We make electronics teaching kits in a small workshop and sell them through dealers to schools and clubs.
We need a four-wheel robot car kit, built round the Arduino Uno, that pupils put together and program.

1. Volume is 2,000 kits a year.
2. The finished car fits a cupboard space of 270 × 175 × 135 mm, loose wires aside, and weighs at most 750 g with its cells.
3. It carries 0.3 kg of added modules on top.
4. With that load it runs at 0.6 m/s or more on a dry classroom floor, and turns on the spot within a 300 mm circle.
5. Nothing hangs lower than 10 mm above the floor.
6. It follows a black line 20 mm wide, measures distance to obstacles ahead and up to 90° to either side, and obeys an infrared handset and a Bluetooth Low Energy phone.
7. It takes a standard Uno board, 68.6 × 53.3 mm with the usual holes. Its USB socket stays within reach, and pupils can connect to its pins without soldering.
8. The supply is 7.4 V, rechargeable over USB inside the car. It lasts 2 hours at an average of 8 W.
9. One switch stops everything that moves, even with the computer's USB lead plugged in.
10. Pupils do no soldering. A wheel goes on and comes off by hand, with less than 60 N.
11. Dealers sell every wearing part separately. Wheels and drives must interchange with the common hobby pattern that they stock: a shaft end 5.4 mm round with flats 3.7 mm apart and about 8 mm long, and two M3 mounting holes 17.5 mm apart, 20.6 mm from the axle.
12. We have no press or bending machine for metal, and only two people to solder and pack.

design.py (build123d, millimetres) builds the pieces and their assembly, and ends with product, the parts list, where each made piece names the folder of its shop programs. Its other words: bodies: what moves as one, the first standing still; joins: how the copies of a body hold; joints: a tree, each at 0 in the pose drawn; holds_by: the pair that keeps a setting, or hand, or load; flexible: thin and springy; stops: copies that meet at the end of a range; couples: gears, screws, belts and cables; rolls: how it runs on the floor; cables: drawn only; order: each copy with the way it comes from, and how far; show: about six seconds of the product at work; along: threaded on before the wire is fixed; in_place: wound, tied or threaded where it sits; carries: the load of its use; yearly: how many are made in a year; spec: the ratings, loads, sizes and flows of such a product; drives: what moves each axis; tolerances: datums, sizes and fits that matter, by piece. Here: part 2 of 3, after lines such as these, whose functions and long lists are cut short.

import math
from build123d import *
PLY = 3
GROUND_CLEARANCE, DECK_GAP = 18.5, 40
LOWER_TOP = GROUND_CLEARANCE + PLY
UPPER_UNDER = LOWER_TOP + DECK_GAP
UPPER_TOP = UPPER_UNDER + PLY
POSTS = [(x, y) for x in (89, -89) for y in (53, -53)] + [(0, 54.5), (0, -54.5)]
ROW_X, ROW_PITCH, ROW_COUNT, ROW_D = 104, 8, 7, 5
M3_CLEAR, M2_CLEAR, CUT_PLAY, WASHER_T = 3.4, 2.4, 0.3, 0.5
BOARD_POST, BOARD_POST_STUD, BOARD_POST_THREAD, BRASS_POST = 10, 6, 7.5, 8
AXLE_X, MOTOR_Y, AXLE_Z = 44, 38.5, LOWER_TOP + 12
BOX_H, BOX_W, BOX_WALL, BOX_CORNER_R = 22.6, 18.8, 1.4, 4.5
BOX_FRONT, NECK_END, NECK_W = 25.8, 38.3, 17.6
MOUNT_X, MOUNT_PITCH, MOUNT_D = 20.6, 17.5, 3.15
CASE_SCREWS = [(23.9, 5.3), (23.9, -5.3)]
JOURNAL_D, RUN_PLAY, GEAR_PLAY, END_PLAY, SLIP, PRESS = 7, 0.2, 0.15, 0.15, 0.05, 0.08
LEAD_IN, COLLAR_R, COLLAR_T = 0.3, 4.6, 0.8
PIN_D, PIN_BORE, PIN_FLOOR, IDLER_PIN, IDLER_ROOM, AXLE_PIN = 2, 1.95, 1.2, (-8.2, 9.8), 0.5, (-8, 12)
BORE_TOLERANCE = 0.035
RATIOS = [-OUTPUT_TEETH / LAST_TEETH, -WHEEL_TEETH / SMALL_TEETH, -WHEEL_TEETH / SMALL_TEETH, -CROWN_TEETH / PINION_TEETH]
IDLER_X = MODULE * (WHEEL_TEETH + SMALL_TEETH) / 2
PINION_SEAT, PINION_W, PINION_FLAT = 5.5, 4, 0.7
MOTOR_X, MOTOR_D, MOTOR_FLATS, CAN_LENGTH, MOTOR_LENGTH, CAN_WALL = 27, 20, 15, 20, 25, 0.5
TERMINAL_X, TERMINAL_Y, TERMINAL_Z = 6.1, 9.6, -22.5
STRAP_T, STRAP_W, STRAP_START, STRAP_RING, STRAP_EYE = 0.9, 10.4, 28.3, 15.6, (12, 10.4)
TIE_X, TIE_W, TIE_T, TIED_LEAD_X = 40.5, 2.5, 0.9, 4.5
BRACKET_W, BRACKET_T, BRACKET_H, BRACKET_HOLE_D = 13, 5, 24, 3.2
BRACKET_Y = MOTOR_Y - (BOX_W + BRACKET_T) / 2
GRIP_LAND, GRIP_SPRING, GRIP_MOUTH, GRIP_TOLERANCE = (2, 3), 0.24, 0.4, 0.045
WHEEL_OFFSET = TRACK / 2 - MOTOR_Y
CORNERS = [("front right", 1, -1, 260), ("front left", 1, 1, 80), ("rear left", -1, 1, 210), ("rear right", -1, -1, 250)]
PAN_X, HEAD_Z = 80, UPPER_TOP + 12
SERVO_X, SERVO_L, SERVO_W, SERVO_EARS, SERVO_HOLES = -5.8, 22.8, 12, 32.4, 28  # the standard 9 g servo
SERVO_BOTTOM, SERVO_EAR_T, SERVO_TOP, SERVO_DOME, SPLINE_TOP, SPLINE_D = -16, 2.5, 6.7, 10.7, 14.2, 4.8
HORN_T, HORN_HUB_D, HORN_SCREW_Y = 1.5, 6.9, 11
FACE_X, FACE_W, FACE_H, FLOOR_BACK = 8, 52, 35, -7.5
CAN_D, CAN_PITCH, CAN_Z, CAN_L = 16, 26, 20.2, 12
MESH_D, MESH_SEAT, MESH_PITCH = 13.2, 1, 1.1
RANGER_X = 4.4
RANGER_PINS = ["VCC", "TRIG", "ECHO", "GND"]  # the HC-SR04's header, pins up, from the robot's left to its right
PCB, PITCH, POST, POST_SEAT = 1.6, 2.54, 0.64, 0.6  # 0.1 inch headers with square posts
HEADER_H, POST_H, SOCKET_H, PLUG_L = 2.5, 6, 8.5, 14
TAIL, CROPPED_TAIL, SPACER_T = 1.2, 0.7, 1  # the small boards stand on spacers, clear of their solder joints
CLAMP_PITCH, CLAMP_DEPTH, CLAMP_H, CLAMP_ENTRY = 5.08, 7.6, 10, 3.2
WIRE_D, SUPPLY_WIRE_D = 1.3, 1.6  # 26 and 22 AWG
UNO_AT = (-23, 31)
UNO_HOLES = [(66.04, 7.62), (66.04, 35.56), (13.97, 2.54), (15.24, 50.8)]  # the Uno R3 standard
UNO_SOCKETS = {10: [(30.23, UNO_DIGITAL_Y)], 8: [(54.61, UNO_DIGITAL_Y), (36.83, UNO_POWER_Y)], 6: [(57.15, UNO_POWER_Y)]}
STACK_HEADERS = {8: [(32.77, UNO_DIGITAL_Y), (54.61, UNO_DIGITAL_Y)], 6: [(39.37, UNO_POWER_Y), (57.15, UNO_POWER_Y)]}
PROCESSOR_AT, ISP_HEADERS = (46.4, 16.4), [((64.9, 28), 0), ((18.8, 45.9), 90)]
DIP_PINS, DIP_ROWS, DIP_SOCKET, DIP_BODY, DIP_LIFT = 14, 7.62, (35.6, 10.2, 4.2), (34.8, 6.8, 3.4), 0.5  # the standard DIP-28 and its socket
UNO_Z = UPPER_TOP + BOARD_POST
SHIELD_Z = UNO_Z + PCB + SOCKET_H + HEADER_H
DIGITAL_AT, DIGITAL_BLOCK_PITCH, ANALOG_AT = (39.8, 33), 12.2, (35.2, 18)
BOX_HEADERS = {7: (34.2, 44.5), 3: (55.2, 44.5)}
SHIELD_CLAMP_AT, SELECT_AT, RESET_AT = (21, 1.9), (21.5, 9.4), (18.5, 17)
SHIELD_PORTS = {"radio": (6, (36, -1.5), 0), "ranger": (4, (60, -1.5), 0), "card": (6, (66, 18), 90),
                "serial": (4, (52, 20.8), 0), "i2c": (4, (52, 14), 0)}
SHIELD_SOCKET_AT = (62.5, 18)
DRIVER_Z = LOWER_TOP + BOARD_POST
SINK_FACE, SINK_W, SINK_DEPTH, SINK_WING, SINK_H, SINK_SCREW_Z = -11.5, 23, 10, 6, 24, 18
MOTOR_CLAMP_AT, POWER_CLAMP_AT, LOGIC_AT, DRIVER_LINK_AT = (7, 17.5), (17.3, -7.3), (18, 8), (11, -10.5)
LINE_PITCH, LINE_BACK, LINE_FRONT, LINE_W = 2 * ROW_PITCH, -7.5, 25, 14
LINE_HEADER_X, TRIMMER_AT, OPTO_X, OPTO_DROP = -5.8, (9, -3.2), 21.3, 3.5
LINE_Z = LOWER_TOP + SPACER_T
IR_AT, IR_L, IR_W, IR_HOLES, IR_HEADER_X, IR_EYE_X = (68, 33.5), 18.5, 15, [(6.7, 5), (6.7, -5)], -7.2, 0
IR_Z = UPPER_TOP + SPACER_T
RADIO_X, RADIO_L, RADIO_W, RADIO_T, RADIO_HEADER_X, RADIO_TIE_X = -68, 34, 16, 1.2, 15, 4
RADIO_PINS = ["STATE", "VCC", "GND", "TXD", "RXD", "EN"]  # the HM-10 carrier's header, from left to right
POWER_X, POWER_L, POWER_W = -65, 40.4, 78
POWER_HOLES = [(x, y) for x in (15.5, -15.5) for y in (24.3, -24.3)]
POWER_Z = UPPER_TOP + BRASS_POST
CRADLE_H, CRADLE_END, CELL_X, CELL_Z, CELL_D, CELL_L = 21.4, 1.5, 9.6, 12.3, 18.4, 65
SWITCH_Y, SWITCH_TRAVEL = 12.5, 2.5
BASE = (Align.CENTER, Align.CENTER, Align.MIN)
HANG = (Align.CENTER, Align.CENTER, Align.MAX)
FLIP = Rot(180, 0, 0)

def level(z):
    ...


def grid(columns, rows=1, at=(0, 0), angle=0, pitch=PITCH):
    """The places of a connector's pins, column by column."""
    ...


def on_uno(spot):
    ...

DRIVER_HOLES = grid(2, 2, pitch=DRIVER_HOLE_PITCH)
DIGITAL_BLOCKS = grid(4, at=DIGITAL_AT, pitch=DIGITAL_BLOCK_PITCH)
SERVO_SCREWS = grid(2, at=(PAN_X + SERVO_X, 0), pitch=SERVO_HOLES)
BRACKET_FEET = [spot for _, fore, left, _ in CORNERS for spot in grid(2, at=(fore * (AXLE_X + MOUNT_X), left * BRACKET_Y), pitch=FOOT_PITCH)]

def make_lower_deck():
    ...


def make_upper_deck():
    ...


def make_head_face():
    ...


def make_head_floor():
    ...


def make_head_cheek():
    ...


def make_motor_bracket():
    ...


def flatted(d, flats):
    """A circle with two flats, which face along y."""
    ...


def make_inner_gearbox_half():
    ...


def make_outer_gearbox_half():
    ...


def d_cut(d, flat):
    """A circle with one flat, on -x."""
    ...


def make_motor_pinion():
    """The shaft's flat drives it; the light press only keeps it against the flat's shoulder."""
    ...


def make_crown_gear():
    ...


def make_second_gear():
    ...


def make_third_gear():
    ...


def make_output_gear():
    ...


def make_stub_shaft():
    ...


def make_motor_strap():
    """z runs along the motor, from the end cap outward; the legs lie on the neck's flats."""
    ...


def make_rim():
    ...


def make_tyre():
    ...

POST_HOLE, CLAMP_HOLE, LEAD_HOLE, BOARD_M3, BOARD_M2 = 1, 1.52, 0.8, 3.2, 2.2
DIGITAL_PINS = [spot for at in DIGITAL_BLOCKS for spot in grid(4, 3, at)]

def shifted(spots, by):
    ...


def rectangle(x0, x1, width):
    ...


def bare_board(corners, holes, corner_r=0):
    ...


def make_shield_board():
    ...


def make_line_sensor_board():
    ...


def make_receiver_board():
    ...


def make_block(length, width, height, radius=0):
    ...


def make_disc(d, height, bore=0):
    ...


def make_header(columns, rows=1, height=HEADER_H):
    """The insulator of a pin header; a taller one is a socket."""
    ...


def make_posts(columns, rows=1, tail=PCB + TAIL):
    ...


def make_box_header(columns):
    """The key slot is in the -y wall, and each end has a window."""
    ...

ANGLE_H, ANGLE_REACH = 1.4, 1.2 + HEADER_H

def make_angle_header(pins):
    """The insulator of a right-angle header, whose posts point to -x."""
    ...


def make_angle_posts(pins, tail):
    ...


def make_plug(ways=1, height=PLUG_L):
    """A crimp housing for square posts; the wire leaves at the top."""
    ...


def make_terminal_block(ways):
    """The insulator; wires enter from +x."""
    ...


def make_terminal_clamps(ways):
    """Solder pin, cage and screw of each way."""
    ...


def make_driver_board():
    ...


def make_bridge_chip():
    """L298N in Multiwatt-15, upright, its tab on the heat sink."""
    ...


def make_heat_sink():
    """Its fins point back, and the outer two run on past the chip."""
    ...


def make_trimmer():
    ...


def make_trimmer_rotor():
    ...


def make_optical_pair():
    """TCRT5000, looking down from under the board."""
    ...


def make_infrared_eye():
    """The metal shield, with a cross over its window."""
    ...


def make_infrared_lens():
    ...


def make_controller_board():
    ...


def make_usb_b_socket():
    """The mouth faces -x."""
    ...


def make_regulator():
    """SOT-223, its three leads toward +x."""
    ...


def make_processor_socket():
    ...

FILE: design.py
def make_processor():
    """ATmega328P in DIP-28, with the notch of pin 1 toward +x."""
    length, width, height = DIP_BODY
    with BuildPart() as chip:
        with Locations((0, 0, DIP_SOCKET[2] + DIP_LIFT)):
            Box(length, width, height, align=BASE)
        chamfer(chip.edges().group_by(Axis.Z)[-1], 0.3)
        with Locations((length / 2, 0, DIP_SOCKET[2] + DIP_LIFT + height)):
            Cylinder(1, 0.8, align=HANG, mode=Mode.SUBTRACT)
    return chip.part


def make_processor_legs():
    foot, shoulder, inner, outer, t = DIP_SOCKET[2], DIP_SOCKET[2] + DIP_LIFT + DIP_BODY[2] / 2, DIP_BODY[1] / 2, DIP_ROWS / 2 + 0.15, 0.3
    with BuildPart() as legs:
        with BuildSketch(*[Plane.YZ.offset(x) for x, _ in grid(DIP_PINS)]):
            Polygon((inner, shoulder - t), (outer - t, shoulder - t), (outer - t, foot), (outer, foot), (outer, shoulder), (inner, shoulder), align=None)
            mirror(about=Plane.YZ)
        extrude(amount=0.7, both=True)
    return legs.part


def make_solder_tails():
    """The ends of the sockets' and headers' pins, under the controller."""
    spots = [spot for pins, places in UNO_SOCKETS.items() for at in places for spot in grid(pins, 1, at)]
    spots += [spot for at, angle in ISP_HEADERS for spot in grid(2, 3, at, angle)]
    spots += [spot for at in grid(1, 2, PROCESSOR_AT, pitch=DIP_ROWS) for spot in grid(DIP_PINS, 1, at)]
    with BuildPart() as tails:
        with Locations(*spots):
            Cone(0.3, 0.8, TAIL, align=HANG)
    return tails.part


def make_barrel_jack():
    with BuildPart() as jack:
        Box(3.4, 9, 10.8, align=(Align.MIN, Align.CENTER, Align.MIN))
        Box(12.8, 8.4, 6.3, align=(Align.MIN, Align.CENTER, Align.MIN))
        with BuildSketch(Plane.YZ):
            with Locations((0, 6.3)):
                Circle(4.1)
        extrude(amount=12.8)
        with BuildSketch(Plane.YZ):
            with Locations((0, 6.3)):
                Circle(3.15)
                Circle(1, mode=Mode.SUBTRACT)
        extrude(amount=10, mode=Mode.SUBTRACT)
    return jack.part


def make_chip(length, width, height, leads, lead_pitch=1.27):
    """A surface-mount package with a row of leads on each long side."""
    with BuildPart() as chip:
        Box(length, width, height, align=BASE)
        with GridLocations(lead_pitch, 0, leads, 1):
            Box(lead_pitch / 3, width + 2, 0.4, align=BASE)
    return chip.part


def make_cradle():
    half, side = POWER_W / 2, POWER_L / 2 - 1
    with BuildPart() as cradle:
        with BuildSketch(Plane.YZ):
            rim = [(half, 0), (half, CRADLE_H), (half - CRADLE_END, CRADLE_H), (half - CRADLE_END, 17.2), (half - 2.8, 15.9), (29, 15.9), (23.5, 11.5), (14.2, 11.5), (12.8, 10.2), (12.8, 8.2)]
            Polygon(*rim, *[(-y, z) for y, z in reversed(rim)], align=None)
        extrude(amount=POWER_L / 2, both=True)
        with Locations((0, 0, CELL_Z - CELL_D / 2 + 1.4)):
            Box(2 * side, POWER_W - 2 * CRADLE_END, CRADLE_H, align=BASE, mode=Mode.SUBTRACT)
        with GridLocations(0, 61, 1, 2):  # lips that the cells snap under
            Box(POWER_L, 3, CELL_Z + 2.9, align=BASE)
        with Locations(*[Pos(x, 0, CELL_Z) * Rot(90, 0, 0) for x in (CELL_X, -CELL_X)]):
            Cylinder(CELL_D / 2, POWER_W - 2 * CRADLE_END, mode=Mode.SUBTRACT)
        with Locations(*POWER_HOLES):
            Cylinder(3.2, CELL_Z, align=BASE, mode=Mode.SUBTRACT)
        with Locations((0, 0, 2.7)):
            with GridLocations(POWER_L, 11.5, 2, 2):
                Box(6, 7.5, 3.4, mode=Mode.SUBTRACT)
        with Locations(*[(x, y) for x in (CELL_X, -CELL_X) for y in (half, -half)]):
            Box(2, 2 * CRADLE_END, 8.5, align=BASE, mode=Mode.SUBTRACT)
            with GridLocations(11.6, 0, 2, 1):
                Box(0.8, 0.8, CRADLE_H, align=BASE, mode=Mode.SUBTRACT)
    return cradle.part


def make_cell_contact():
    """A leaf that stands on an end wall (y = 0) and is drawn 0.25 into the cell's end; its tail goes out through the wall and down to the board."""
    reach = POWER_W / 2 - CRADLE_END - CELL_L / 2 + 0.25
    with BuildPart() as leaf:
        with BuildSketch(Plane.YZ):
            with BuildLine():
                for inset in (0, 0.3):
                    Line((-inset, -6), (-inset, 2))
                    ThreePointArc((-inset, 2), (-2.3, 4.3 - inset), (-4.6 + inset, 2.4))
                    ThreePointArc((-4.6 + inset, 2.4), (-reach + inset, -0.5), (-4.4 + inset, -4))
                Line((0, -6), (-0.3, -6))
                Line((-4.4, -4), (-4.1, -4))
            make_face()
        extrude(amount=3.5, both=True)
        with BuildSketch(Plane.YZ):
            Polygon((0, -6), (1, -6), (1, -CELL_Z), (1.3, -CELL_Z), (1.3, -5.7), (0, -5.7), align=None)
        extrude(amount=0.8, both=True)
    return leaf.part


def make_cell():
    with BuildPart() as cell:
        Cylinder(CELL_D / 2, CELL_L - 1.2, align=BASE)
        chamfer(cell.edges().filter_by(GeomType.CIRCLE), 0.45)
        Cylinder(3.3, CELL_L, align=BASE)
    return cell.part


def make_flat_socket(width, height, depth):
    """A USB socket whose mouth faces -x."""
    with BuildPart() as socket:
        with BuildSketch(Plane.YZ):
            with Locations((0, height / 2)):
                RectangleRounded(width, height, height / 2 - 0.2)
        extrude(amount=depth)
        with BuildSketch(Plane.YZ):
            with Locations((0, height / 2)):
                RectangleRounded(width - 0.6, height - 0.6, height / 2 - 0.5)
                Rectangle(width - 2.4, 0.6, mode=Mode.SUBTRACT)
        extrude(amount=depth - 1, mode=Mode.SUBTRACT)
    return socket.part


def make_switch_case():
    with BuildPart() as case:
        Box(6, 12.8, 5.4, align=(Align.MIN, Align.CENTER, Align.MIN))
        with Locations((3, 0, 2.6)):
            Box(4, 8 + SWITCH_TRAVEL, 4.2, mode=Mode.SUBTRACT)
            Box(3, 4.2 + SWITCH_TRAVEL, 4.2, align=(Align.MAX, Align.CENTER, Align.CENTER), mode=Mode.SUBTRACT)
    return case.part


def make_switch_slider():
    with BuildPart() as slider:
        with Locations((3, 0, 2.6)):
            Box(3.9, 8, 4.1)
            Box(5.5, 4, 3.9, align=(Align.MAX, Align.CENTER, Align.CENTER))
    return slider.part


OUTLET_PLUG, OUTLET_DEPTH = (7.7, 5.7, 4.1), 5.7


def make_outlet_socket():
    """JST XH, two ways, its mouth toward +x."""
    with BuildPart() as socket:
        Box(7, 7.4, 5.8, align=(Align.MAX, Align.CENTER, Align.MIN))
        with Locations((0, 0, 0.7)):
            Box(OUTLET_DEPTH, OUTLET_PLUG[1] - PRESS, OUTLET_PLUG[2], align=(Align.MAX, Align.CENTER, Align.MIN), mode=Mode.SUBTRACT)
    return socket.part


def make_ranger_can():
    with BuildPart() as can:
        Cylinder(CAN_D / 2, CAN_L, align=BASE)
        fillet(can.edges().sort_by(Axis.Z)[-1], 0.6)
        with Locations((0, 0, CAN_L)):
            Cylinder(MESH_D / 2, MESH_SEAT, align=HANG, mode=Mode.SUBTRACT)
        with BuildSketch(Plane.XZ):  # the room round the sounding cone
            Polygon((0, 7), (3.5, 9), (3.5, 8.6), (1, 6.6), (1, 5), (MESH_D / 2 - 0.4, 5), (MESH_D / 2 - 0.4, CAN_L), (0, CAN_L), align=None)
        revolve(axis=Axis.Z, mode=Mode.SUBTRACT)
    return can.part


def make_ranger_mesh():
    with BuildPart() as mesh:
        with BuildSketch():
            Circle(MESH_D / 2)
            with Locations(*[spot for spot in grid(11, 11, angle=45, pitch=MESH_PITCH) if math.hypot(*spot) < MESH_D / 2 - 0.9]):
                Rectangle(MESH_PITCH / 2, MESH_PITCH / 2, rotation=45, mode=Mode.SUBTRACT)
        extrude(amount=0.4)
    return mesh.part


def make_servo_case():
    with BuildPart() as case:
        with Locations((SERVO_X, 0, SERVO_BOTTOM)):
            Box(SERVO_L, SERVO_W, SERVO_TOP - SERVO_BOTTOM, align=BASE)
        fillet(case.edges().filter_by(Axis.Z), 0.6)
        with BuildSketch():
            with Locations((SERVO_X, 0)):
                RectangleRounded(SERVO_EARS, SERVO_W - 0.2, 0.6)
                with GridLocations(SERVO_HOLES, 0, 2, 1):
                    Circle(1.1, mode=Mode.SUBTRACT)
                with GridLocations(SERVO_EARS, 0, 2, 1):
                    Rectangle(3, 1.1, mode=Mode.SUBTRACT)
        extrude(amount=SERVO_EAR_T)
        with BuildSketch(level(SERVO_TOP)):
            Circle(5.5)
            with Locations((-4, 0)):
                SlotOverall(9.6, 5.4)
        extrude(amount=SERVO_DOME - SERVO_TOP)
        with Locations((0, 0, SERVO_DOME)):
            Cylinder(SPLINE_D / 2 + 0.05, 6, align=HANG, mode=Mode.SUBTRACT)
    return case.part


def serration(d, depth, count):
    with BuildSketch() as teeth:
        Polygon(*[Vector(d / 2 - depth * (k % 2), 0).rotate(Axis.Z, 180 / count * k) for k in range(2 * count)], align=None)
    return teeth.sketch


def spline_sketch():
    return serration(SPLINE_D, 0.25, 20)


def make_servo_output():
    teeth = spline_sketch()
    with BuildPart() as shaft:
        with Locations((0, 0, SERVO_DOME + 0.5)):
            Cylinder(SPLINE_D / 2, 6.45, align=HANG)
        extrude(level(SERVO_DOME + 0.5) * teeth, amount=SPLINE_TOP - SERVO_DOME - 0.5)
        with Locations((0, 0, SPLINE_TOP)):
            Cylinder(0.8, 6, align=HANG, mode=Mode.SUBTRACT)
    return shaft.part


HORN_Z = HEAD_Z + PLY - UPPER_TOP


def make_servo_horn():
    teeth = spline_sketch()
    with BuildPart() as horn:
        with BuildSketch(level(HORN_Z)):
            Polygon((3.3, 0), (2, 15.5), (-2, 15.5), (-3.3, 0), (-2, -15.5), (2, -15.5), align=None)
            with GridLocations(0, 31, 1, 2):
                Circle(2)
            SlotOverall(15.4, 4)
            Circle(HORN_HUB_D / 2)
            with Locations(*[(0, side * (HORN_SCREW_Y + step)) for side in (1, -1) for step in (-4.4, -2.2, 0, 2.2, 4.4)]):
                Circle(0.65, mode=Mode.SUBTRACT)
        extrude(amount=HORN_T)
        with Locations((0, 0, HORN_Z)):
            Cylinder(HORN_HUB_D / 2, HORN_Z - SERVO_DOME - 0.6, align=HANG)
        extrude(level(SERVO_DOME) * teeth, amount=SPLINE_TOP - SERVO_DOME, mode=Mode.SUBTRACT)
        Cylinder(1.1, HORN_Z + HORN_T, align=BASE, mode=Mode.SUBTRACT)
    return horn.part


# ================================================================ The bought motor
def make_motor_can():
    outside, inside = flatted(MOTOR_D, MOTOR_FLATS), flatted(MOTOR_D - 2 * CAN_WALL, MOTOR_FLATS - 2 * CAN_WALL)
    with BuildPart() as can:
        extrude(outside, amount=-CAN_LENGTH)
        extrude(level(-CAN_WALL) * inside, amount=-CAN_LENGTH, mode=Mode.SUBTRACT)
        Cylinder(3, 1.6, align=BASE)
        Cylinder(PIN_D / 2 + 0.03, 4, mode=Mode.SUBTRACT)
    return can.part


def make_motor_magnets():
    with BuildPart() as magnets:
        with BuildSketch(level(-3)):
            Circle(MOTOR_D / 2 - CAN_WALL)
            Circle(6.8, mode=Mode.SUBTRACT)
            Rectangle(MOTOR_D, MOTOR_FLATS - 3, mode=Mode.INTERSECT)
            Rectangle(7.6, MOTOR_D, mode=Mode.SUBTRACT)
        extrude(amount=-12)
    return magnets.part


def make_motor_end_cap():
    outside = flatted(MOTOR_D, MOTOR_FLATS)
    with BuildPart() as cap:
        extrude(level(-CAN_LENGTH) * outside, amount=CAN_LENGTH - MOTOR_LENGTH)
        fillet(cap.edges().group_by(Axis.Z)[0], 1)
        with Locations((0, 0, -MOTOR_LENGTH)):
            Cylinder(5, 2, align=HANG)
            with Locations((0, 2.9, -2)):
                Box(5.4, 1, 2, mode=Mode.SUBTRACT)
        with Locations((0, 0, -CAN_LENGTH)):
            Cylinder(5.5, 3.6, align=HANG, mode=Mode.SUBTRACT)
            with GridLocations(MOTOR_D, 0, 2, 1):
                Box(2, 3, 6, align=HANG, mode=Mode.SUBTRACT)
        Cylinder(PIN_D / 2 + 0.03, 30, align=HANG, mode=Mode.SUBTRACT)
    return cap.part


def make_motor_rotor():
    end, shoulder = d_cut(PIN_D, PINION_FLAT), PINION_SEAT + LEAD_IN
    with BuildPart() as rotor:  # three-pole armature and commutator
        with BuildSketch(level(-4.5)):
            Circle(6.4)
            with PolarLocations(4, 3):
                Circle(1.4, mode=Mode.SUBTRACT)
                Rectangle(3, 1.4, align=(Align.MIN, Align.CENTER), mode=Mode.SUBTRACT)
        extrude(amount=-9)
        with BuildSketch(Plane.XZ):
            Polygon((0, -28), (1, -28), (1, -23.5), (2.2, -23.5), (2.2, -17), (2.5, -17), (2.5, -0.6), (1, -0.6), (1, shoulder), (0, shoulder), align=None)
        revolve(axis=Axis.Z)
        extrude(level(shoulder) * end, amount=PINION_W - LEAD_IN)
        chamfer(rotor.edges().group_by(Axis.Z)[-1], 0.2)
    return rotor.part


def make_motor_terminals():
    with BuildPart() as tags:
        with Locations(*[(x, MOTOR_FLATS / 2, TERMINAL_Z) for x in (TERMINAL_X, -TERMINAL_X)]):
            Box(0.4, TERMINAL_Y + 0.8 - MOTOR_FLATS / 2, 2, align=(Align.CENTER, Align.MIN, Align.CENTER))
    return tags.part


def cable_tie(loop, head_at):
    with BuildPart() as tie:
        with BuildSketch():
            add(offset(loop, TIE_T, mode=Mode.PRIVATE))
            add(loop, mode=Mode.SUBTRACT)
        extrude(amount=TIE_W / 2, both=True)
        with Locations(head_at):
            Box(4.4, 3.2, 4.4, align=(Align.CENTER, Align.MIN, Align.CENTER))
    return tie.part


def make_motor_tie():
    """It goes round can and strap, and over the two leads on the inner side."""
    corner = (STRAP_W / 2, NECK_W / 2 + STRAP_T)
    leads = corner[1] + WIRE_D
    touch = Vector(MOTOR_D / 2, 0).rotate(Axis.Z, 36)
    with BuildSketch() as loop:
        with BuildLine():
            ThreePointArc((touch.X, -touch.Y), (MOTOR_D / 2, 0), touch)
            Polyline(touch, (corner[0], leads), (0, leads))
            Polyline((touch.X, -touch.Y), (corner[0], -corner[1]), (0, -corner[1]))
            mirror(about=Plane.YZ)
        make_face()
    return cable_tie(loop.sketch, (0, leads))


def make_radio_tie():
    with BuildSketch() as loop:
        with Locations((0, -PLY)):
            Rectangle(RADIO_W, PLY + RADIO_T + 1, align=(Align.CENTER, Align.MIN))
    return cable_tie(loop.sketch, (RADIO_W / 2 - 1, RADIO_T + 1))


# ================================================================ Standard fasteners
def make_cap_screw(d, length, small_head=False):
    head_d, key = (4.5, 2) if small_head else {2: (3.8, 1.5), 3: (5.5, 2.5)}[d]
    with BuildPart() as screw:
        Cylinder(head_d / 2, d, align=BASE)
        chamfer(screw.edges().sort_by(Axis.Z)[-1], d / 12)
        Cylinder(d / 2, length, align=HANG)
        chamfer(screw.edges().sort_by(Axis.Z)[0], d * 0.12)
        with BuildSketch(level(d)):
            RegularPolygon(key / 2, 6, major_radius=False)
        extrude(amount=-0.55 * d, mode=Mode.SUBTRACT)
    return screw.part


def make_pan_screw(d, length, head_d, head_h, pointed=False):
    tip = (0.1 * d, 0.8 * d) if pointed else (0.38 * d, 0.12 * d)
    with BuildPart() as screw:
        with BuildSketch(Plane.XZ):
            with BuildLine():
                Polyline((0.29 * head_d, head_h), (0, head_h), (0, -length), (tip[0], -length), (d / 2, tip[1] - length), (d / 2, 0), (head_d / 2, 0), (head_d / 2, 0.45 * head_h))
                RadiusArc((0.29 * head_d, head_h), (head_d / 2, 0.45 * head_h), head_h)
            make_face()
        revolve(axis=Axis.Z)
        with Locations((0, 0, head_h)):
            Box(d, d / 4, 1.2 * head_h, mode=Mode.SUBTRACT)
            Box(d / 4, d, 1.2 * head_h, mode=Mode.SUBTRACT)
    return screw.part


def make_hexagon(d, flats, height):
    """A nut, or a standoff tapped through."""
    with BuildPart() as nut:
        with BuildSketch():
            RegularPolygon(flats / 2, 6, major_radius=False)
            Circle(d / 2, mode=Mode.SUBTRACT)
        extrude(amount=height)
    return nut.part


def make_board_standoff():
    with BuildPart() as post:
        with BuildSketch():
            RegularPolygon(2.5, 6, major_radius=False)
        extrude(amount=BOARD_POST)
        Cylinder(1.5, BOARD_POST_STUD, align=HANG)
        with Locations((0, 0, BOARD_POST)):
            Cylinder(1.5, BOARD_POST_THREAD, align=HANG, mode=Mode.SUBTRACT)
    return post.part


def make_pin(start, end):
    with BuildPart() as pin:
        Cylinder(PIN_D / 2, end - start, align=BASE)
        chamfer(pin.edges().filter_by(GeomType.CIRCLE), 0.2)
    return pin.part


# ================================================================ Where things stand
def frame(origin, x_dir, z_dir):
    return Plane(origin=origin, x_dir=x_dir, z_dir=z_dir).location


def turned(angle):
    return Rot(0, 0, angle)


UNITS = [frame((fore * AXLE_X, left * MOTOR_Y, AXLE_Z), (fore, 0, 0), (0, left, 0)) for _, fore, left, _ in CORNERS]
AXLES = [unit * turned(corner[3]) for unit, corner in zip(UNITS, CORNERS)]
IDLERS = [unit * Pos(IDLER_X, 0) for unit in UNITS]
MOTORS = [unit * frame((MOTOR_X, 0, 0), (0, 1, 0), (-1, 0, 0)) for unit in UNITS]
THIRDS, SECONDS, CROWNS, ROTORS = ([place * turned(corner[3] * math.prod(RATIOS[:stage])) for place, corner in zip(places, CORNERS)]
                                   for stage, places in enumerate((IDLERS, UNITS, IDLERS, MOTORS), 1))
WHEELS = [axle * Pos(0, 0, WHEEL_OFFSET) for axle in AXLES]
MOUNTS = [unit * Pos(x, y) for unit in UNITS for x, y in grid(1, 2, (MOUNT_X, 0), pitch=MOUNT_PITCH)]
SERVO, HEAD = Pos(PAN_X, 0, UPPER_TOP), Pos(PAN_X, 0, HEAD_Z)
RANGER = HEAD * frame((RANGER_X, 0, CAN_Z), (0, 0, -1), (-1, 0, 0))
RANGER_HEADER = RANGER * Pos(-4.1, 0)
CANS = [RANGER * Pos(x, y, -PCB) * FLIP for x, y in grid(1, 2, pitch=CAN_PITCH)]
FACE_UP = Pos(0, 0, PCB)
UNO = Pos(*UNO_AT, UNO_Z) * turned(-90)
SHIELD = Pos(*UNO_AT, SHIELD_Z) * turned(-90)
ON_UNO, ON_SHIELD = UNO * FACE_UP, SHIELD * FACE_UP
DRIVER = Pos(0, 0, DRIVER_Z)
ON_DRIVER = DRIVER * FACE_UP
LINES = [Pos(x, y, LINE_Z) for x, y in grid(1, 3, (ROW_X, 0), pitch=LINE_PITCH)]
LINE_HEADERS = [line * Pos(LINE_HEADER_X, 0, PCB) for line in LINES]
RECEIVER = Pos(*IR_AT, IR_Z)
IR_HEADER = RECEIVER * Pos(IR_HEADER_X, 0, PCB)
RADIO = Pos(RADIO_X, 0, LOWER_TOP)
RADIO_HEADER = RADIO * Pos(RADIO_HEADER_X, 0, RADIO_T) * turned(180)
POWER = Pos(POWER_X, 0, POWER_Z)
OUTLET = POWER * Pos(0, POWER_W / 2) * turned(90) * FLIP
SWITCH = POWER * Pos(-POWER_L / 2 - 0.4, SWITCH_Y) * FLIP
SHIELD_CLAMP = ON_SHIELD * Pos(*SHIELD_CLAMP_AT) * turned(180)
MOTOR_CLAMPS = {side: ON_DRIVER * Pos(MOTOR_CLAMP_AT[0], side * MOTOR_CLAMP_AT[1]) * turned(90 * side) for side in (1, -1)}
POWER_CLAMP = ON_DRIVER * Pos(*POWER_CLAMP_AT)
LOGIC = ON_DRIVER * Pos(*LOGIC_AT) * turned(90)
DRIVER_LINK = ON_DRIVER * Pos(*DRIVER_LINK_AT) * turned(90)
ISPS = [ON_UNO * Pos(*at) * turned(angle) for at, angle in ISP_HEADERS]
PORTS = {name: ON_SHIELD * Pos(*at) * turned(angle) for name, (_, at, angle) in SHIELD_PORTS.items()}
UNO_POSTS = [on_uno(hole) for hole in UNO_HOLES]
POWER_POSTS, IR_SCREWS = shifted(POWER_HOLES, (POWER_X, 0)), shifted(IR_HOLES, IR_AT)

# Each shield pin stands in a row of three: signal, 5 V, ground.
DIGITAL_ROWS = ["AREF", "GND", *[f"D{k}" for k in range(13, -1, -1)]]
ANALOG_ROWS = [f"A{k}" for k in range(6)]


def shield_post(row, line="S"):
    rows, pins = (DIGITAL_ROWS, DIGITAL_PINS) if row in DIGITAL_ROWS else (ANALOG_ROWS, grid(6, 3, ANALOG_AT))
    header = f"Digital posts-{rows.index(row) // 4 + 1}" if row in DIGITAL_ROWS else "Analog posts-1"
    return header, ON_SHIELD * Pos(*pins[3 * rows.index(row) + "SVG".index(line)], HEADER_H)


def angle_post(copy, header, pins, pin):
    return copy, header * Pos(-ANGLE_REACH, grid(1, pins)[pin][1], ANGLE_H) * Rot(0, -90, 0)


def radio_post(name):
    return angle_post("Radio posts-1", RADIO_HEADER, len(RADIO_PINS), RADIO_PINS.index(name))


def ranger_post(name):
    return angle_post("Ranger posts-1", RANGER_HEADER, len(RANGER_PINS), RANGER_PINS.index(name))


def logic_post(pin):
    return "Driver posts-1", LOGIC * Pos(*grid(6)[pin], HEADER_H)


def line_jumpers(k, row, colours):
    return [(colour, shield_post(row, line), angle_post(f"Angle posts 4-{k + 1}", LINE_HEADERS[k], 4, pin)) for colour, line, pin in zip(colours, "VGS", (0, 1, 3))]


# colour, shield end, far end
JUMPERS = {
    "driver": [(colour, shield_post(row), logic_post(pin)) for pin, (colour, row) in  # ENA, IN1, IN2, IN3, IN4, ENB
               enumerate([("white", "D5"), ("purple", "D4"), ("blue", "D2"), ("green", "D13"), ("yellow", "D8"), ("orange", "D6")])],
    "right line": line_jumpers(0, "A2", ("purple", "blue", "grey")),
    "middle line": line_jumpers(1, "A1", ("red", "brown", "orange")),
    "left line": line_jumpers(2, "A0", ("purple", "blue", "white")),
    "radio": [(colour, shield_post(row, line), radio_post(name)) for colour, row, line, name in
              (("white", "D12", "S", "RXD"), ("black", "D11", "S", "TXD"), ("brown", "D11", "G", "GND"), ("red", "D11", "V", "VCC"))],
    "receiver": [(colour, shield_post("D9", line), angle_post("Angle posts 3-1", IR_HEADER, 3, pin)) for pin, (colour, line) in enumerate(zip(("grey", "purple", "blue"), "SVG"))],
    "ranger supply": [(colour, shield_post("D3", line), ranger_post(name)) for colour, line, name in (("black", "G", "GND"), ("white", "V", "VCC"))],
    "ranger signals": [(colour, shield_post(row), ranger_post(name)) for colour, row, name in (("green", "D7", "ECHO"), ("yellow", "D3", "TRIG"))],
}
PLUGS = [end for group in JUMPERS.values() for jumper in group for end in jumper[1:]]
SERVO_POSTS, SERVO_PLUG = shield_post("D10", "V")

if __name__ == "__main__":
    rim, tyre, cheek, bracket = make_rim(), make_tyre(), make_head_cheek(), make_motor_bracket()
    inner_half, outer_half, strap = make_inner_gearbox_half(), make_outer_gearbox_half(), make_motor_strap()
    pinion, crown, second, third, output, stub = make_motor_pinion(), make_crown_gear(), make_second_gear(), make_third_gear(), make_output_gear(), make_stub_shaft()
    can, cap, rotor, magnets, tags, tie = make_motor_can(), make_motor_end_cap(), make_motor_rotor(), make_motor_magnets(), make_motor_terminals(), make_motor_tie()
    idler_pin, axle_pin, line_board, plug, cell, contact = make_pin(*IDLER_PIN), make_pin(*AXLE_PIN), make_line_sensor_board(), make_plug(), make_cell(), make_cell_contact()
    m3x10, m3x8, m3x6, m2x8, m3x30 = make_cap_screw(3, 10), make_cap_screw(3, 8), make_cap_screw(3, 6), make_cap_screw(2, 8), make_pan_screw(3, 30, 5.6, 2.4)
    case_screw, horn_screw = make_pan_screw(2, 16, 3.8, 1.66, True), make_pan_screw(1.7, 8, 3.2, 1.41, True)
    m3_nut, m2_nut, washer = make_hexagon(3, 5.5, 2.4), make_hexagon(2, 4, 1.6), make_disc(7, WASHER_T, 3.2)
    long_post, board_post, brass_post = make_hexagon(3, 5.4, DECK_GAP), make_board_standoff(), make_hexagon(3, 4.7, BRASS_POST)
    block2, clamps2 = make_terminal_block(2), make_terminal_clamps(2)
    stacks = {pins: [SHIELD * Pos(*at) * FLIP for at in places] for pins, places in STACK_HEADERS.items()}
    sixes, fours = [PORTS["radio"], PORTS["card"], *stacks[6]], [PORTS["ranger"], PORTS["serial"], PORTS["i2c"]]

    assembly = Compound(children=[
        Pos(0, 0, GROUND_CLEARANCE) * make_lower_deck(),  # Lower deck-1
        Pos(0, 0, UPPER_UNDER) * make_upper_deck(),  # Upper deck-1
        *[Pos(x, y, LOWER_TOP) * long_post for x, y in POSTS],  # Deck standoff
        *[Pos(x, y, GROUND_CLEARANCE) * FLIP * m3x10 for x, y in POSTS],  # Lower deck screw
        *[Pos(x, y, UPPER_TOP) * m3x10 for x, y in POSTS],  # Upper deck screw

        *[Pos(fore * (AXLE_X + MOUNT_X), left * BRACKET_Y, LOWER_TOP) * bracket for _, fore, left, _ in CORNERS],  # Motor bracket
        *[Pos(x, y, GROUND_CLEARANCE) * FLIP * m3x8 for x, y in BRACKET_FEET],  # Bracket screw
        *[mount * Pos(0, 0, BOX_W / 2) * m3x30 for mount in MOUNTS],  # Motor screw
        *[mount * Pos(0, 0, -BOX_W / 2 - BRACKET_T) * FLIP * m3_nut for mount in MOUNTS],  # Motor nut
        *[unit * FLIP * inner_half for unit in UNITS],  # Inner gearbox half
        *[unit * outer_half for unit in UNITS],  # Outer gearbox half
        *[unit * Pos(x, y, BOX_W / 2) * case_screw for unit in UNITS for x, y in CASE_SCREWS],  # Gearbox screw
        *[idler * Pos(0, 0, IDLER_PIN[0]) * idler_pin for idler in IDLERS],  # Idler pin
        *[unit * Pos(0, 0, AXLE_PIN[0]) * axle_pin for unit in UNITS],  # Axle pin
        *[place * Pos(0, 0, PINION_SEAT) * pinion for place in ROTORS],  # Motor pinion
        *[place * crown for place in CROWNS],  # Crown gear
        *[place * second for place in SECONDS],  # Second gear
        *[place * third for place in THIRDS],  # Third gear
        *[axle * output for axle in AXLES],  # Output gear
        *[axle * FLIP * stub for axle in AXLES],  # Stub shaft
        *[motor * can for motor in MOTORS],  # Motor can
        *[motor * cap for motor in MOTORS],  # Motor end cap
        *[place * rotor for place in ROTORS],  # Motor rotor
        *[motor * magnets for motor in MOTORS],  # Motor magnets
        *[motor * tags for motor in MOTORS],  # Motor terminals
        *[motor * Pos(0, 0, -MOTOR_LENGTH) * FLIP * strap for motor in MOTORS],  # Motor strap
        *[motor * Pos(0, 0, MOTOR_X - TIE_X) * tie for motor in MOTORS],  # Motor cable tie
        *[wheel * rim for wheel in WHEELS],  # Rim
        *[wheel * Rot(180 * (corner[2] < 0), 0, 0) * tyre for wheel, corner in zip(WHEELS, CORNERS)],  # Tyre

        SERVO * make_servo_case(),  # Servo case-1
        SERVO * make_servo_output(),  # Servo output-1
        SERVO * make_servo_horn(),  # Servo horn-1
        *[Pos(x, y, UPPER_TOP + SERVO_EAR_T) * m2x8 for x, y in SERVO_SCREWS],  # Servo screw
        *[Pos(x, y, UPPER_UNDER) * FLIP * m2_nut for x, y in SERVO_SCREWS],  # Servo nut
        SERVO * Pos(0, 0, HORN_Z + HORN_T) * make_pan_screw(2, 6.5, 3.8, 1.66, True),  # Horn centre screw-1
        *[HEAD * Pos(0, side * HORN_SCREW_Y) * FLIP * horn_screw for side in (1, -1)],  # Horn screw
        HEAD * make_head_floor(),  # Head floor-1
        HEAD * frame((FACE_X, 0, 0), (0, 1, 0), (1, 0, 0)) * make_head_face(),  # Head face-1
        *[HEAD * frame((0, y, 0), (1, 0, 0), (0, -1, 0)) * cheek for y in (FACE_W / 2, PLY - FACE_W / 2)],  # Head cheek
        RANGER * FLIP * make_block(20, 45, PCB),  # Ranger board-1
        *[place * make_ranger_can() for place in CANS],  # Ranger can
        *[place * Pos(0, 0, CAN_L - MESH_SEAT) * make_ranger_mesh() for place in CANS],  # Ranger mesh
        *[RANGER * Pos(x, y) * make_chip(8.7, 3.9, 1.5, 7) for x, y in ((0, 14), (0, -14), (4.5, 0))],  # Ranger chip
        RANGER_HEADER * make_angle_header(len(RANGER_PINS)),  # Ranger header-1

        RANGER_HEADER * make_angle_posts(len(RANGER_PINS), 0),  # Ranger posts-1

        *[Pos(x, y, UPPER_TOP) * board_post for x, y in UNO_POSTS],  # Controller standoff
        *[Pos(x, y, UPPER_UNDER) * FLIP * m3_nut for x, y in UNO_POSTS],  # Controller nut
        *[ON_UNO * Pos(*hole) * m3x8 for hole in UNO_HOLES[:3]],  # Controller screw
        ON_UNO * Pos(*UNO_HOLES[3]) * make_cap_screw(3, 8, small_head=True),  # Controller corner screw-1
        UNO * make_controller_board(),  # Controller board-1
        *[ON_UNO * Pos(*at) * make_header(10, 1, SOCKET_H) for at in UNO_SOCKETS[10]],  # Controller socket 10
        *[ON_UNO * Pos(*at) * make_header(8, 1, SOCKET_H) for at in UNO_SOCKETS[8]],  # Controller socket 8
        *[ON_UNO * Pos(*at) * make_header(6, 1, SOCKET_H) for at in UNO_SOCKETS[6]],  # Controller socket 6
        ON_UNO * Pos(-6.2, 38.1) * make_usb_b_socket(),  # Controller USB socket-1
        ON_UNO * Pos(-1.5, 38.1, 3.7) * make_block(8.6, 5.6, 3.2),  # Controller USB tongue-1
        ON_UNO * Pos(-1.8, 7.8) * make_barrel_jack(),  # Controller jack-1
        ON_UNO * Pos(6, 49.4) * make_block(6, 6, 3, 0.5),  # Controller reset switch-1
        ON_UNO * Pos(6, 49.4, 3) * make_disc(3.4, 1.6),  # Controller reset button-1
        ON_UNO * Pos(*PROCESSOR_AT) * make_processor_socket(),  # Controller processor socket-1
        ON_UNO * Pos(*PROCESSOR_AT) * make_processor(),  # Controller processor-1
        ON_UNO * Pos(*PROCESSOR_AT) * make_processor_legs(),  # Controller processor legs-1
        ON_UNO * Pos(20, 34.5) * make_block(5, 5, 1),  # Controller USB chip-1
        ON_UNO * Pos(8, 17.5) * make_regulator(),  # Controller regulator-1
        ON_UNO * Pos(5.25, 17.5) * make_block(2, 3, 0.6),  # Controller regulator tab-1
        *[ON_UNO * Pos(*at) * make_block(1.4, 3, 0.9) for at in ((3, 26.5), (7.5, 26.5), (11, 46))],  # Controller small part
        UNO * make_solder_tails(),  # Controller solder tails-1
        *[ON_UNO * Pos(*at) * make_disc(6.3, 5.4) for at in ((18.3, 9), (25, 9))],  # Controller capacitor
        ON_UNO * Pos(19, 26.2) * make_block(11, 4.4, 3.6, 2.1),  # Controller crystal-1
        ON_UNO * Pos(59, 37) * make_block(1.3, 2, 0.8),  # Controller lamp-1
        *[place * make_header(2, 3) for place in ISPS],  # Controller ISP header
        *[place * make_posts(2, 3, 0) for place in ISPS],  # Controller ISP posts

        SHIELD * make_shield_board(),  # Shield board-1
        *[ON_SHIELD * Pos(*at) * make_header(4, 3) for at in DIGITAL_BLOCKS],  # Digital header
        *[ON_SHIELD * Pos(*at) * make_posts(4, 3) for at in DIGITAL_BLOCKS],  # Digital posts
        ON_SHIELD * Pos(*ANALOG_AT) * make_header(6, 3),  # Analog header-1
        ON_SHIELD * Pos(*ANALOG_AT) * make_posts(6, 3),  # Analog posts-1
        *[place * make_header(8) for place in stacks[8]],  # Header 8
        *[place * make_posts(8) for place in stacks[8]],  # Header posts 8
        *[place * make_header(6) for place in sixes],  # Header 6
        *[place * make_posts(6) for place in sixes],  # Header posts 6
        *[place * make_header(4) for place in fours],  # Header 4
        *[place * make_posts(4) for place in fours],  # Header posts 4
        ON_SHIELD * Pos(*SELECT_AT) * make_header(2),  # Header 2-1
        ON_SHIELD * Pos(*SELECT_AT) * make_posts(2),  # Header posts 2-1
        ON_SHIELD * Pos(*SELECT_AT, HEADER_H) * turned(90) * make_plug(2, 6.6),  # Supply link-1
        ON_SHIELD * Pos(*BOX_HEADERS[7]) * make_box_header(7),  # Box header 14-1
        ON_SHIELD * Pos(*BOX_HEADERS[7]) * make_posts(7, 2),  # Box header posts 14-1
        ON_SHIELD * Pos(*BOX_HEADERS[3]) * make_box_header(3),  # Box header 6-1
        ON_SHIELD * Pos(*BOX_HEADERS[3]) * make_posts(3, 2),  # Box header posts 6-1
        ON_SHIELD * Pos(*SHIELD_SOCKET_AT) * turned(90) * make_header(6, 1, SOCKET_H),  # Shield socket-1
        SHIELD_CLAMP * block2,  # Terminal block 2-1
        SHIELD_CLAMP * clamps2,  # Terminal clamps 2-1

        *[Pos(x, y, LOWER_TOP) * board_post for x, y in DRIVER_HOLES],  # Driver standoff
        *[Pos(x, y, GROUND_CLEARANCE) * FLIP * m3_nut for x, y in DRIVER_HOLES],  # Driver nut
        *[ON_DRIVER * Pos(*hole) * m3x8 for hole in DRIVER_HOLES],  # Driver screw
        DRIVER * make_driver_board(),  # Driver board-1
        ON_DRIVER * make_bridge_chip(),  # Bridge chip-1
        ON_DRIVER * Pos(SINK_FACE, 0) * make_heat_sink(),  # Heat sink-1
        ON_DRIVER * Pos(SINK_FACE + 1.6, 0, SINK_SCREW_Z) * Rot(0, 90, 0) * make_pan_screw(3, 6, 5.6, 2.4),  # Heat sink screw-1
        *[place * block2 for place in MOTOR_CLAMPS.values()],  # Driver terminal block 2
        *[place * clamps2 for place in MOTOR_CLAMPS.values()],  # Driver terminal clamps 2
        POWER_CLAMP * make_terminal_block(3),  # Driver terminal block 3-1
        POWER_CLAMP * make_terminal_clamps(3),  # Driver terminal clamps 3-1
        LOGIC * make_header(6),  # Driver header-1
        LOGIC * make_posts(6),  # Driver posts-1
        DRIVER_LINK * make_header(2),  # Driver link header-1
        DRIVER_LINK * make_posts(2),  # Driver link posts-1
        DRIVER_LINK * Pos(0, 0, HEADER_H) * turned(90) * make_plug(2, 6.6),  # Driver link-1
        *[ON_DRIVER * Pos(*at) * make_disc(8, 10) for at in ((4.5, -5), (11.5, 7.5))],  # Driver capacitor
        ON_DRIVER * Pos(3, 7.5) * make_block(6.5, 6.1, 2.3),  # Driver regulator-1
        *[ON_DRIVER * Pos(x, side * 16) * make_block(2.6, 4.3, 2.2) for x, _ in grid(4, at=(-7.5, 0), pitch=3.5) for side in (1, -1)],  # Driver diode
        ON_DRIVER * Pos(10.5, 1) * make_block(2, 1.3, 0.8),  # Driver lamp-1

        *[line * line_board for line in LINES],  # Line sensor board
        *[place * make_angle_header(4) for place in LINE_HEADERS],  # Angle header 4
        *[place * make_angle_posts(4, PCB + CROPPED_TAIL) for place in LINE_HEADERS],  # Angle posts 4
        *[line * Pos(*TRIMMER_AT, PCB) * make_trimmer() for line in LINES],  # Trimmer
        *[line * Pos(*TRIMMER_AT, PCB + 5.4) * make_trimmer_rotor() for line in LINES],  # Trimmer rotor
        *[line * Pos(OPTO_X, 0) * make_optical_pair() for line in LINES],  # Optical pair
        *[line * FLIP * make_disc(7, SPACER_T, 3.2) for line in LINES],  # Line sensor spacer
        *[line * FACE_UP * m3x10 for line in LINES],  # Line sensor screw
        *[line * Pos(0, 0, -SPACER_T - PLY) * FLIP * washer for line in LINES],  # Line sensor washer
        *[line * Pos(0, 0, -SPACER_T - PLY - WASHER_T) * FLIP * m3_nut for line in LINES],  # Line sensor nut

        RECEIVER * make_receiver_board(),  # Receiver board-1
        RECEIVER * Pos(IR_EYE_X, 0, PCB) * make_infrared_eye(),  # Infrared eye-1
        RECEIVER * Pos(IR_EYE_X, 0, PCB) * make_infrared_lens(),  # Infrared lens-1
        IR_HEADER * make_angle_header(3),  # Angle header 3-1
        IR_HEADER * make_angle_posts(3, PCB + CROPPED_TAIL),  # Angle posts 3-1
        *[Pos(x, y, UPPER_TOP) * make_disc(5, SPACER_T, 2.2) for x, y in IR_SCREWS],  # Receiver spacer
        *[Pos(x, y, IR_Z + PCB) * m2x8 for x, y in IR_SCREWS],  # Receiver screw
        *[Pos(x, y, UPPER_UNDER) * FLIP * m2_nut for x, y in IR_SCREWS],  # Receiver nut

        RADIO * make_block(RADIO_L, RADIO_W, RADIO_T),  # Radio carrier-1
        RADIO * Pos(-3, 0, RADIO_T) * make_block(27, 13, 1),  # Radio board-1
        RADIO * Pos(-3, 0, RADIO_T + 1) * make_block(6, 6, 0.9),  # Radio chip-1
        RADIO * Pos(12.3, -4.5, RADIO_T) * make_block(1.3, 2, 0.8),  # Radio lamp-1
        RADIO_HEADER * make_angle_header(len(RADIO_PINS)),  # Radio header-1
        RADIO_HEADER * make_angle_posts(len(RADIO_PINS), 0),  # Radio posts-1
        RADIO * frame((RADIO_TIE_X, 0, 0), (0, 1, 0), (1, 0, 0)) * make_radio_tie(),  # Radio cable tie-1

        *[Pos(x, y, UPPER_TOP) * brass_post for x, y in POWER_POSTS],  # Power standoff
        *[Pos(x, y, UPPER_UNDER) * FLIP * m3x6 for x, y in POWER_POSTS],  # Power foot screw
        *[POWER * Pos(*hole, PCB) * make_pan_screw(3, 6, 5.6, 2.4) for hole in POWER_HOLES],  # Power screw
        POWER * bare_board(rectangle(-POWER_L / 2, POWER_L / 2, POWER_W), [(BOARD_M3, POWER_HOLES)]),  # Power board-1
        POWER * FACE_UP * make_cradle(),  # Cell cradle-1
        *[POWER * turned(angle) * Pos(x, POWER_W / 2 - CRADLE_END, PCB + CELL_Z) * contact for angle in (0, 180) for x in (CELL_X, -CELL_X)],  # Cell contact
        SWITCH * make_switch_case(),  # Power switch-1
        SWITCH * Pos(0, SWITCH_TRAVEL / 2) * make_switch_slider(),  # Power switch slider-1
        POWER * Pos(-POWER_L / 2 - 0.4, -1.7) * FLIP * make_flat_socket(8.9, 3.2, 7.4),  # USB-C socket-1
        POWER * Pos(-POWER_L / 2 - 0.4, -14.3) * FLIP * make_flat_socket(7.6, 2.6, 5.4),  # Micro USB socket-1
        POWER * Pos(3, -28) * FLIP * make_block(7, 7, 4, 1),  # Charger coil-1
        POWER * Pos(3, -12) * FLIP * make_chip(4.9, 3.9, 1.5, 4),  # Charger chip-1
        POWER * Pos(-17.5, -35) * FLIP * make_block(1.3, 2, 0.8),  # Power lamp-1
        OUTLET * make_outlet_socket(),  # Power outlet-1
        OUTLET * Pos(OUTLET_PLUG[0] / 2 - OUTLET_DEPTH, 0, 0.7) * make_block(*OUTLET_PLUG),  # Battery plug-1
        *[POWER * turned(angle) * Pos(CELL_X, -CELL_L / 2, PCB + CELL_Z) * Rot(-90, 0, 0) * cell for angle in (0, 180)],  # Cell

        *[place * plug for _, place in PLUGS],  # Jumper plug
        SERVO_PLUG * make_plug(3),  # Servo plug-1
    ])


# ================================================================ Wiring
COLOURS = {"white": "#e6e6e6", "grey": "#9a9a9e", "black": "#161616", "red": "#d02a2e", "brown": "#6e4632", "orange": "#e8843c",
           "yellow": "#e6c42e", "green": "#1f9a62", "blue": "#1f4cb4", "purple": "#6a3fa0"}


def mouth(place, reach=0, body="chassis"):
    """Where a wire leaves a plug or terminal along its z, and which way."""
    plane = Plane(place)
    return body, plane.origin + plane.z_dir * reach, plane.z_dir


def clamp_mouth(block, ways, way, lift=0):
    return mouth(block * Pos(-1, grid(1, ways, pitch=CLAMP_PITCH)[way][1], CLAMP_ENTRY + lift) * Rot(0, 90, 0))


def wire(colour, start, points, end, d):
    spots = [start[1], *map(Vector, points), end[1]]
    ways = [((b - a).normalized() + (c - b).normalized()).normalized() for a, b, c in zip(spots, spots[1:], spots[2:])]
    through = [start, *[("chassis", spot, way) for spot, way in zip(spots[1:], ways)], (end[0], end[1], -end[2])]
    return {"d": d, "finish": COLOURS[colour] + " plastic", "through": [[body, [round(v, 2) for v in spot], [round(v, 3) for v in way]] for body, spot, way in through]}


def ribbon(cores, route, d=WIRE_D):
    """Wires side by side: a row of the route is a point, and the way across if that isn't y. A core may first pass points of its own."""
    across = [Vector(row[3:] or (0, 1, 0)).normalized() * d for row in route]
    return [wire(colour, start, own + [Vector(row[:3]) + step * (k - (len(cores) - 1) / 2) for row, step in zip(route, across)], end, d)
            for k, (colour, start, end, *own) in enumerate(cores)]


def line_route(y, low):
    return [(-4.5, y, 119), (3, y - 1, 131), (14, y - 1, 135), (27, y - 1, 129), (37, y - 1, 114), (41.5, y - 2, 92), (43, y - 3, 64), (47, y - 3, 46), (57, low * 0.6, 33), (68, low * 0.85, 27)]


ROUTES = {
    "driver": [(20, -16, 122), (33, -12, 128), (44, -4, 123), (48.5, 4, 111), (49, 8, 97), (49, 9, 84), (49, 7, 72), (47, 5.5, 63.5), (41.5, 6.5, 58), (33, 7.5, 57), (24.5, 8, 57)],
    "right line": line_route(-4.5, -LINE_PITCH), "middle line": line_route(-0.5, 0), "left line": line_route(3.5, LINE_PITCH),
    "radio": [(3, 2, 123), (-10, 4, 134), (-23, 8, 138), (-36, 14, 135), (-45, 18, 125), (-47, 18, 110), (-41, 15, 92), (-36, 8, 72), (-33, 5, 56), (-28.5, 2, 39), (-28, 0, 30)],
    "receiver": [(9, 0, 120, 1, 0, 0), (12, 8, 131, 1, 0, 0), (19, 21, 134, 1, -0.3, 0), (25, 32, 128, 1, 0.3, 0), (28.5, 35, 110, 1, 1, 0), (32, 34, 88), (36, 33.5, 74)],
    "ranger supply": [(7, -26, 123), (4, -29, 141), (8, -30, 158), (19, -29, 172), (42, -22, 182), (59, -14, 178), (72, -9, 167), (81, -3, 151), (84.5, -1, 135)],
    "ranger signals": [(6, -19, 127), (8, -20, 147), (16, -17, 164), (31, -15, 177), (48, -9, 182), (63, -2, 177), (76, 1, 165), (84, 2, 150), (86, 1, 137)],
}


def jumper_cables():
    return [cable for name, group in JUMPERS.items() for cable in ribbon(
        [(colour, mouth(near[1], PLUG_L), mouth(far[1], PLUG_L, "head" if name.startswith("ranger") else "chassis")) for colour, near, far in group], ROUTES[name])]


def servo_cables():
    gland = SERVO * Pos(SERVO_X + SERVO_L / 2, 0, SERVO_BOTTOM + 4) * Rot(0, 90, 0)
    cores = [(colour, mouth(SERVO_PLUG * Pos(0, k * PITCH), PLUG_L), mouth(gland * Pos(0, k * WIRE_D))) for colour, k in (("orange", -1), ("red", 0), ("brown", 1))]
    return ribbon(cores, [(13, 4, 115, 1, 0, 0), (22, 10, 118, 1, -1, 0), (32, 15, 106, 1, -1, 0.3), (41, 14, 86, 1, 0, 0), (47, 9.5, 64, 1, 0, 0), (53, 8, 50, 1, 0.5, 0),
                          (68, 3, 40.5), (86, 0, 39), (93.5, 0, 42), (93, 0, 50)])


def motor_cables():
    """The two motors of a side hang in parallel, like pole on like pole; the cable tie takes the pull off the solder tags."""
    cables, lead_y = [], NECK_W / 2 + STRAP_T + WIRE_D / 2
    for motor, (_, fore, left, _) in zip(MOTORS, CORNERS):
        way = [(fore * x, y, z) for x, y, z in ((71, 21, 33.5), (61, 16.5, 33.5), (44, 16.5, 35), (28, 19, 40))]
        way += [(MOTOR_CLAMP_AT[0] + 7, 29, 38)] if fore > 0 else [(-14, 27, 40), (MOTOR_CLAMP_AT[0] - 5.5, 30, 38)]
        cores = [(colour, mouth(motor * Pos(-side * left * TERMINAL_X, lead_y, TERMINAL_Z), 1), clamp_mouth(MOTOR_CLAMPS[left], 2, k, fore * 0.7),
                  *[(motor * Pos(-side * left * TIED_LEAD_X, lead_y + lift, MOTOR_X - TIE_X + z)).position for z, lift in ((-2, 0), (1.5, 0), (5.5, 0.8))])
                 for k, (colour, side) in enumerate((("black", -1), ("red", 1)))]
        cables += ribbon(cores[::fore], [(x, y * left, z, 0, 0, 1) for x, y, z in way])
    return cables


def supply_cables():
    lift = SUPPLY_WIRE_D / 2
    battery = [(colour, mouth(OUTLET * Pos(OUTLET_PLUG[0] - OUTLET_DEPTH, y, 2.8) * Rot(0, 90, 0)), clamp_mouth(POWER_CLAMP, 3, way, lift)) for colour, y, way in (("red", -1.25, 0), ("black", 1.25, 1))]
    shield = [(colour, clamp_mouth(SHIELD_CLAMP, 2, k), clamp_mouth(POWER_CLAMP, 3, way, -lift)) for colour, k, way in (("red", 1, 0), ("black", 0, 1))]
    return (ribbon(battery, [(-58, 48, 68.5, 0, -1, 0.5), (-47, 41, 68, -1, -1, 0), (-39, 24, 68, -1, 0, 0), (-33, 8, 67.5, -1, 0, 0), (-31, -3, 60.5, -1, 0, 0), (-27, -14, 51, 0, 0, 1),
                             (-10, -16, 49, 0, 0, 1), (12, -14, 48), (24, -11, 46.5), (29.5, -10, 42), (27, -10, 37.7)], SUPPLY_WIRE_D)
            + ribbon(shield, [(-22, 22.5, 90.5, 1, 0, 0), (-27, 24, 83, 1, 0, 0), (-28, 17, 74, 1, 0, 0), (-27.5, 7, 68.5, 1, 0, 0), (-27.5, -3, 62, 1, 0, 0), (-26, -14, 55.5, 0, -1, -1),
                              (-10, -16, 54, 0, 0, -1), (12, -14, 53), (27, -11, 50.5), (33.5, -10, 44), (31.5, -10, 38), (27, -10, 35.7)], SUPPLY_WIRE_D))


# ================================================================ The product
UP, DOWN, AHEAD, ASTERN = [0, 0, 1], [0, 0, -1], [1, 0, 0], [-1, 0, 0]
YELLOW, BLACK, BLUE, NATURAL = "#e8d010 plastic", "#1a1a1c plastic", "#1660c8 plastic", "#f0eee6 plastic"
PLYWOOD, BRIGHT = "birch plywood", "nickel"


def some(name, *numbers):
    return [f"{name}-{n}" for n in numbers]


def every(name, count):
    return some(name, *range(1, count + 1))


def pair(name, n):
    return some(name, 2 * n - 1, 2 * n)


def put(copies, way=None, travel=20):
    return {"put": [copies] if isinstance(copies, str) else copies, **({"from": way, "travel": travel} if way else {})}


def group(name, *steps):
    return {"group": name, "steps": list(steps)}


def made(folder, material, finish):
    return {"folder": folder, "material": material, "finish": finish}


def unit_of(name, parts):
    """The parts of one bought unit: finish, material and grams of each."""
    return {part: {"bought": name, "finish": finish, "material": material, "grams": grams} for part, (finish, material, grams) in parts.items()}


def header_unit(name, body, posts, count):
    return unit_of(name, {body: (BLACK, "PBT-GF30", round(0.02 * count, 2)), posts: (BRIGHT, "brass C260", round(0.04 * count, 2))})


def standoff(name, length, finish, material):
    return {"bought": name, "finish": finish, "material": material, "threads": [{"male": False, "d": 3, "pitch": 0.5, "from": [0, 0, 0], "to": [0, 0, length]}]}


def plugs_on(*posts):
    return [f"Jumper plug-{k + 1}" for k, (copy, _) in enumerate(PLUGS) if copy in posts]


def plug_in(way, *posts):
    return [put(plug, way, PLUG_L + 2) for plug in plugs_on(*posts)]


def drive_order(n, fore, left):
    out, back, nose, tail = [0, left, 0], [0, -left, 0], [fore, 0, 0], [-fore, 0, 0]
    return [
        group(f"motor {n}", put([f"Motor can-{n}", f"Motor end cap-{n}", f"Motor rotor-{n}", f"Motor magnets-{n}", f"Motor terminals-{n}"]), put(f"Motor pinion-{n}", tail, 10)),
        group(f"drive {n}", put(f"Inner gearbox half-{n}"),
              *[put(f"{piece}-{n}", out, 35) for piece in ("Idler pin", "Stub shaft", "Axle pin", "Crown gear", "Second gear", "Third gear", "Output gear", "Outer gearbox half")],
              put(pair("Gearbox screw", n), out), put(f"@motor {n}", nose, 30), put(f"Motor strap-{n}", nose, 30), {"put": [f"Motor cable tie-{n}"], "in_place": "tied"},
              put(f"Motor bracket-{n}", back, 10), put(pair("Motor screw", n), out, 35), put(pair("Motor nut", n), back, 12)),
        put(f"@drive {n}", UP, 30), put(pair("Bracket screw", n), DOWN)]


def line_order(n):
    return [group(f"line sensor {n}", put(f"Line sensor board-{n}"), put([f"Angle header 4-{n}", f"Angle posts 4-{n}"], UP), put([f"Trimmer-{n}", f"Trimmer rotor-{n}"], UP),
                  put(f"Optical pair-{n}", DOWN), *plug_in(ASTERN, f"Angle posts 4-{n}")),
            put(f"Line sensor spacer-{n}", UP), put(f"@line sensor {n}", UP), put(f"Line sensor screw-{n}", UP), put(f"Line sensor washer-{n}", DOWN), put(f"Line sensor nut-{n}", DOWN)]


def drive_joints(name, unit, idler, motor):
    axis = list(Plane(unit).z_dir)
    return [{"name": f"{name} {part}", "type": "hinge", "on": "chassis", "moves": f"{name} {part}", "at": list(place.position), "axis": way}
            for part, place, way in (("wheel", unit, axis), ("third gear", idler, axis), ("second gear", unit, axis), ("crown gear", idler, axis), ("rotor", motor, list(Plane(motor).z_dir)))]


def drive_couples(n, name):
    train = [("wheel", "Output gear"), ("third gear", "Third gear"), ("second gear", "Second gear"), ("crown gear", "Crown gear"), ("rotor", "Motor pinion")]
    return [{"follows": f"{name} {a}", "drive": f"{name} {b}", "ratio": ratio, "between": [f"{first}-{n}", f"{other}-{n}"]}
            for (a, first), (b, other), ratio in zip(train[1:], train, RATIOS)]


def pressed_bore(z):
    return {"at": [PIN_BORE / 2, 0, z], "size": [-BORE_TOLERANCE, BORE_TOLERANCE]}


def grip_flats(width, start):
    return [{"at": [0, side * width / 2, start + sum(GRIP_LAND) / 2], "place": GRIP_TOLERANCE} for side in (1, -1)]


DRIVES = list(enumerate(CORNERS, 1))
CONTROLLER = {"Controller board": ("#0e5a8c plastic", "FR4", 11), "Controller socket 10": (BLACK, "PBT-GF30", 0.8), "Controller socket 8": (BLACK, "PBT-GF30", 0.7),
              "Controller socket 6": (BLACK, "PBT-GF30", 0.5), "Controller USB socket": (BRIGHT, "steel DC01", 3.4), "Controller jack": (BLACK, "PBT-GF30", 1.5),
              "Controller reset switch": (BRIGHT, "steel DC01", 0.2), "Controller reset button": ("#c84848 plastic", "PA6", 0.05), "Controller processor": (BLACK, "bakelite", 1.8),
              "Controller processor socket": (BLACK, "PBT-GF30", 1.4), "Controller processor legs": (BRIGHT, "copper", 0.3),
              "Controller USB chip": (BLACK, "bakelite", 0.2), "Controller regulator": (BLACK, "bakelite", 0.1), "Controller capacitor": ("aluminium", "aluminium 1050-H14", 0.3),
              "Controller crystal": (BRIGHT, "steel DC01", 0.5), "Controller lamp": ("#60f030 plastic", "PC", 0.01), "Controller ISP header": (BLACK, "PBT-GF30", 0.1),
              "Controller ISP posts": (BRIGHT, "brass C260", 0.2), "Controller USB tongue": (NATURAL, "PBT-GF30", 0.2), "Controller regulator tab": (BRIGHT, "copper", 0.03),
              "Controller small part": (BLACK, "bakelite", 0.01), "Controller solder tails": (BRIGHT, "brass C260", 0.3)}
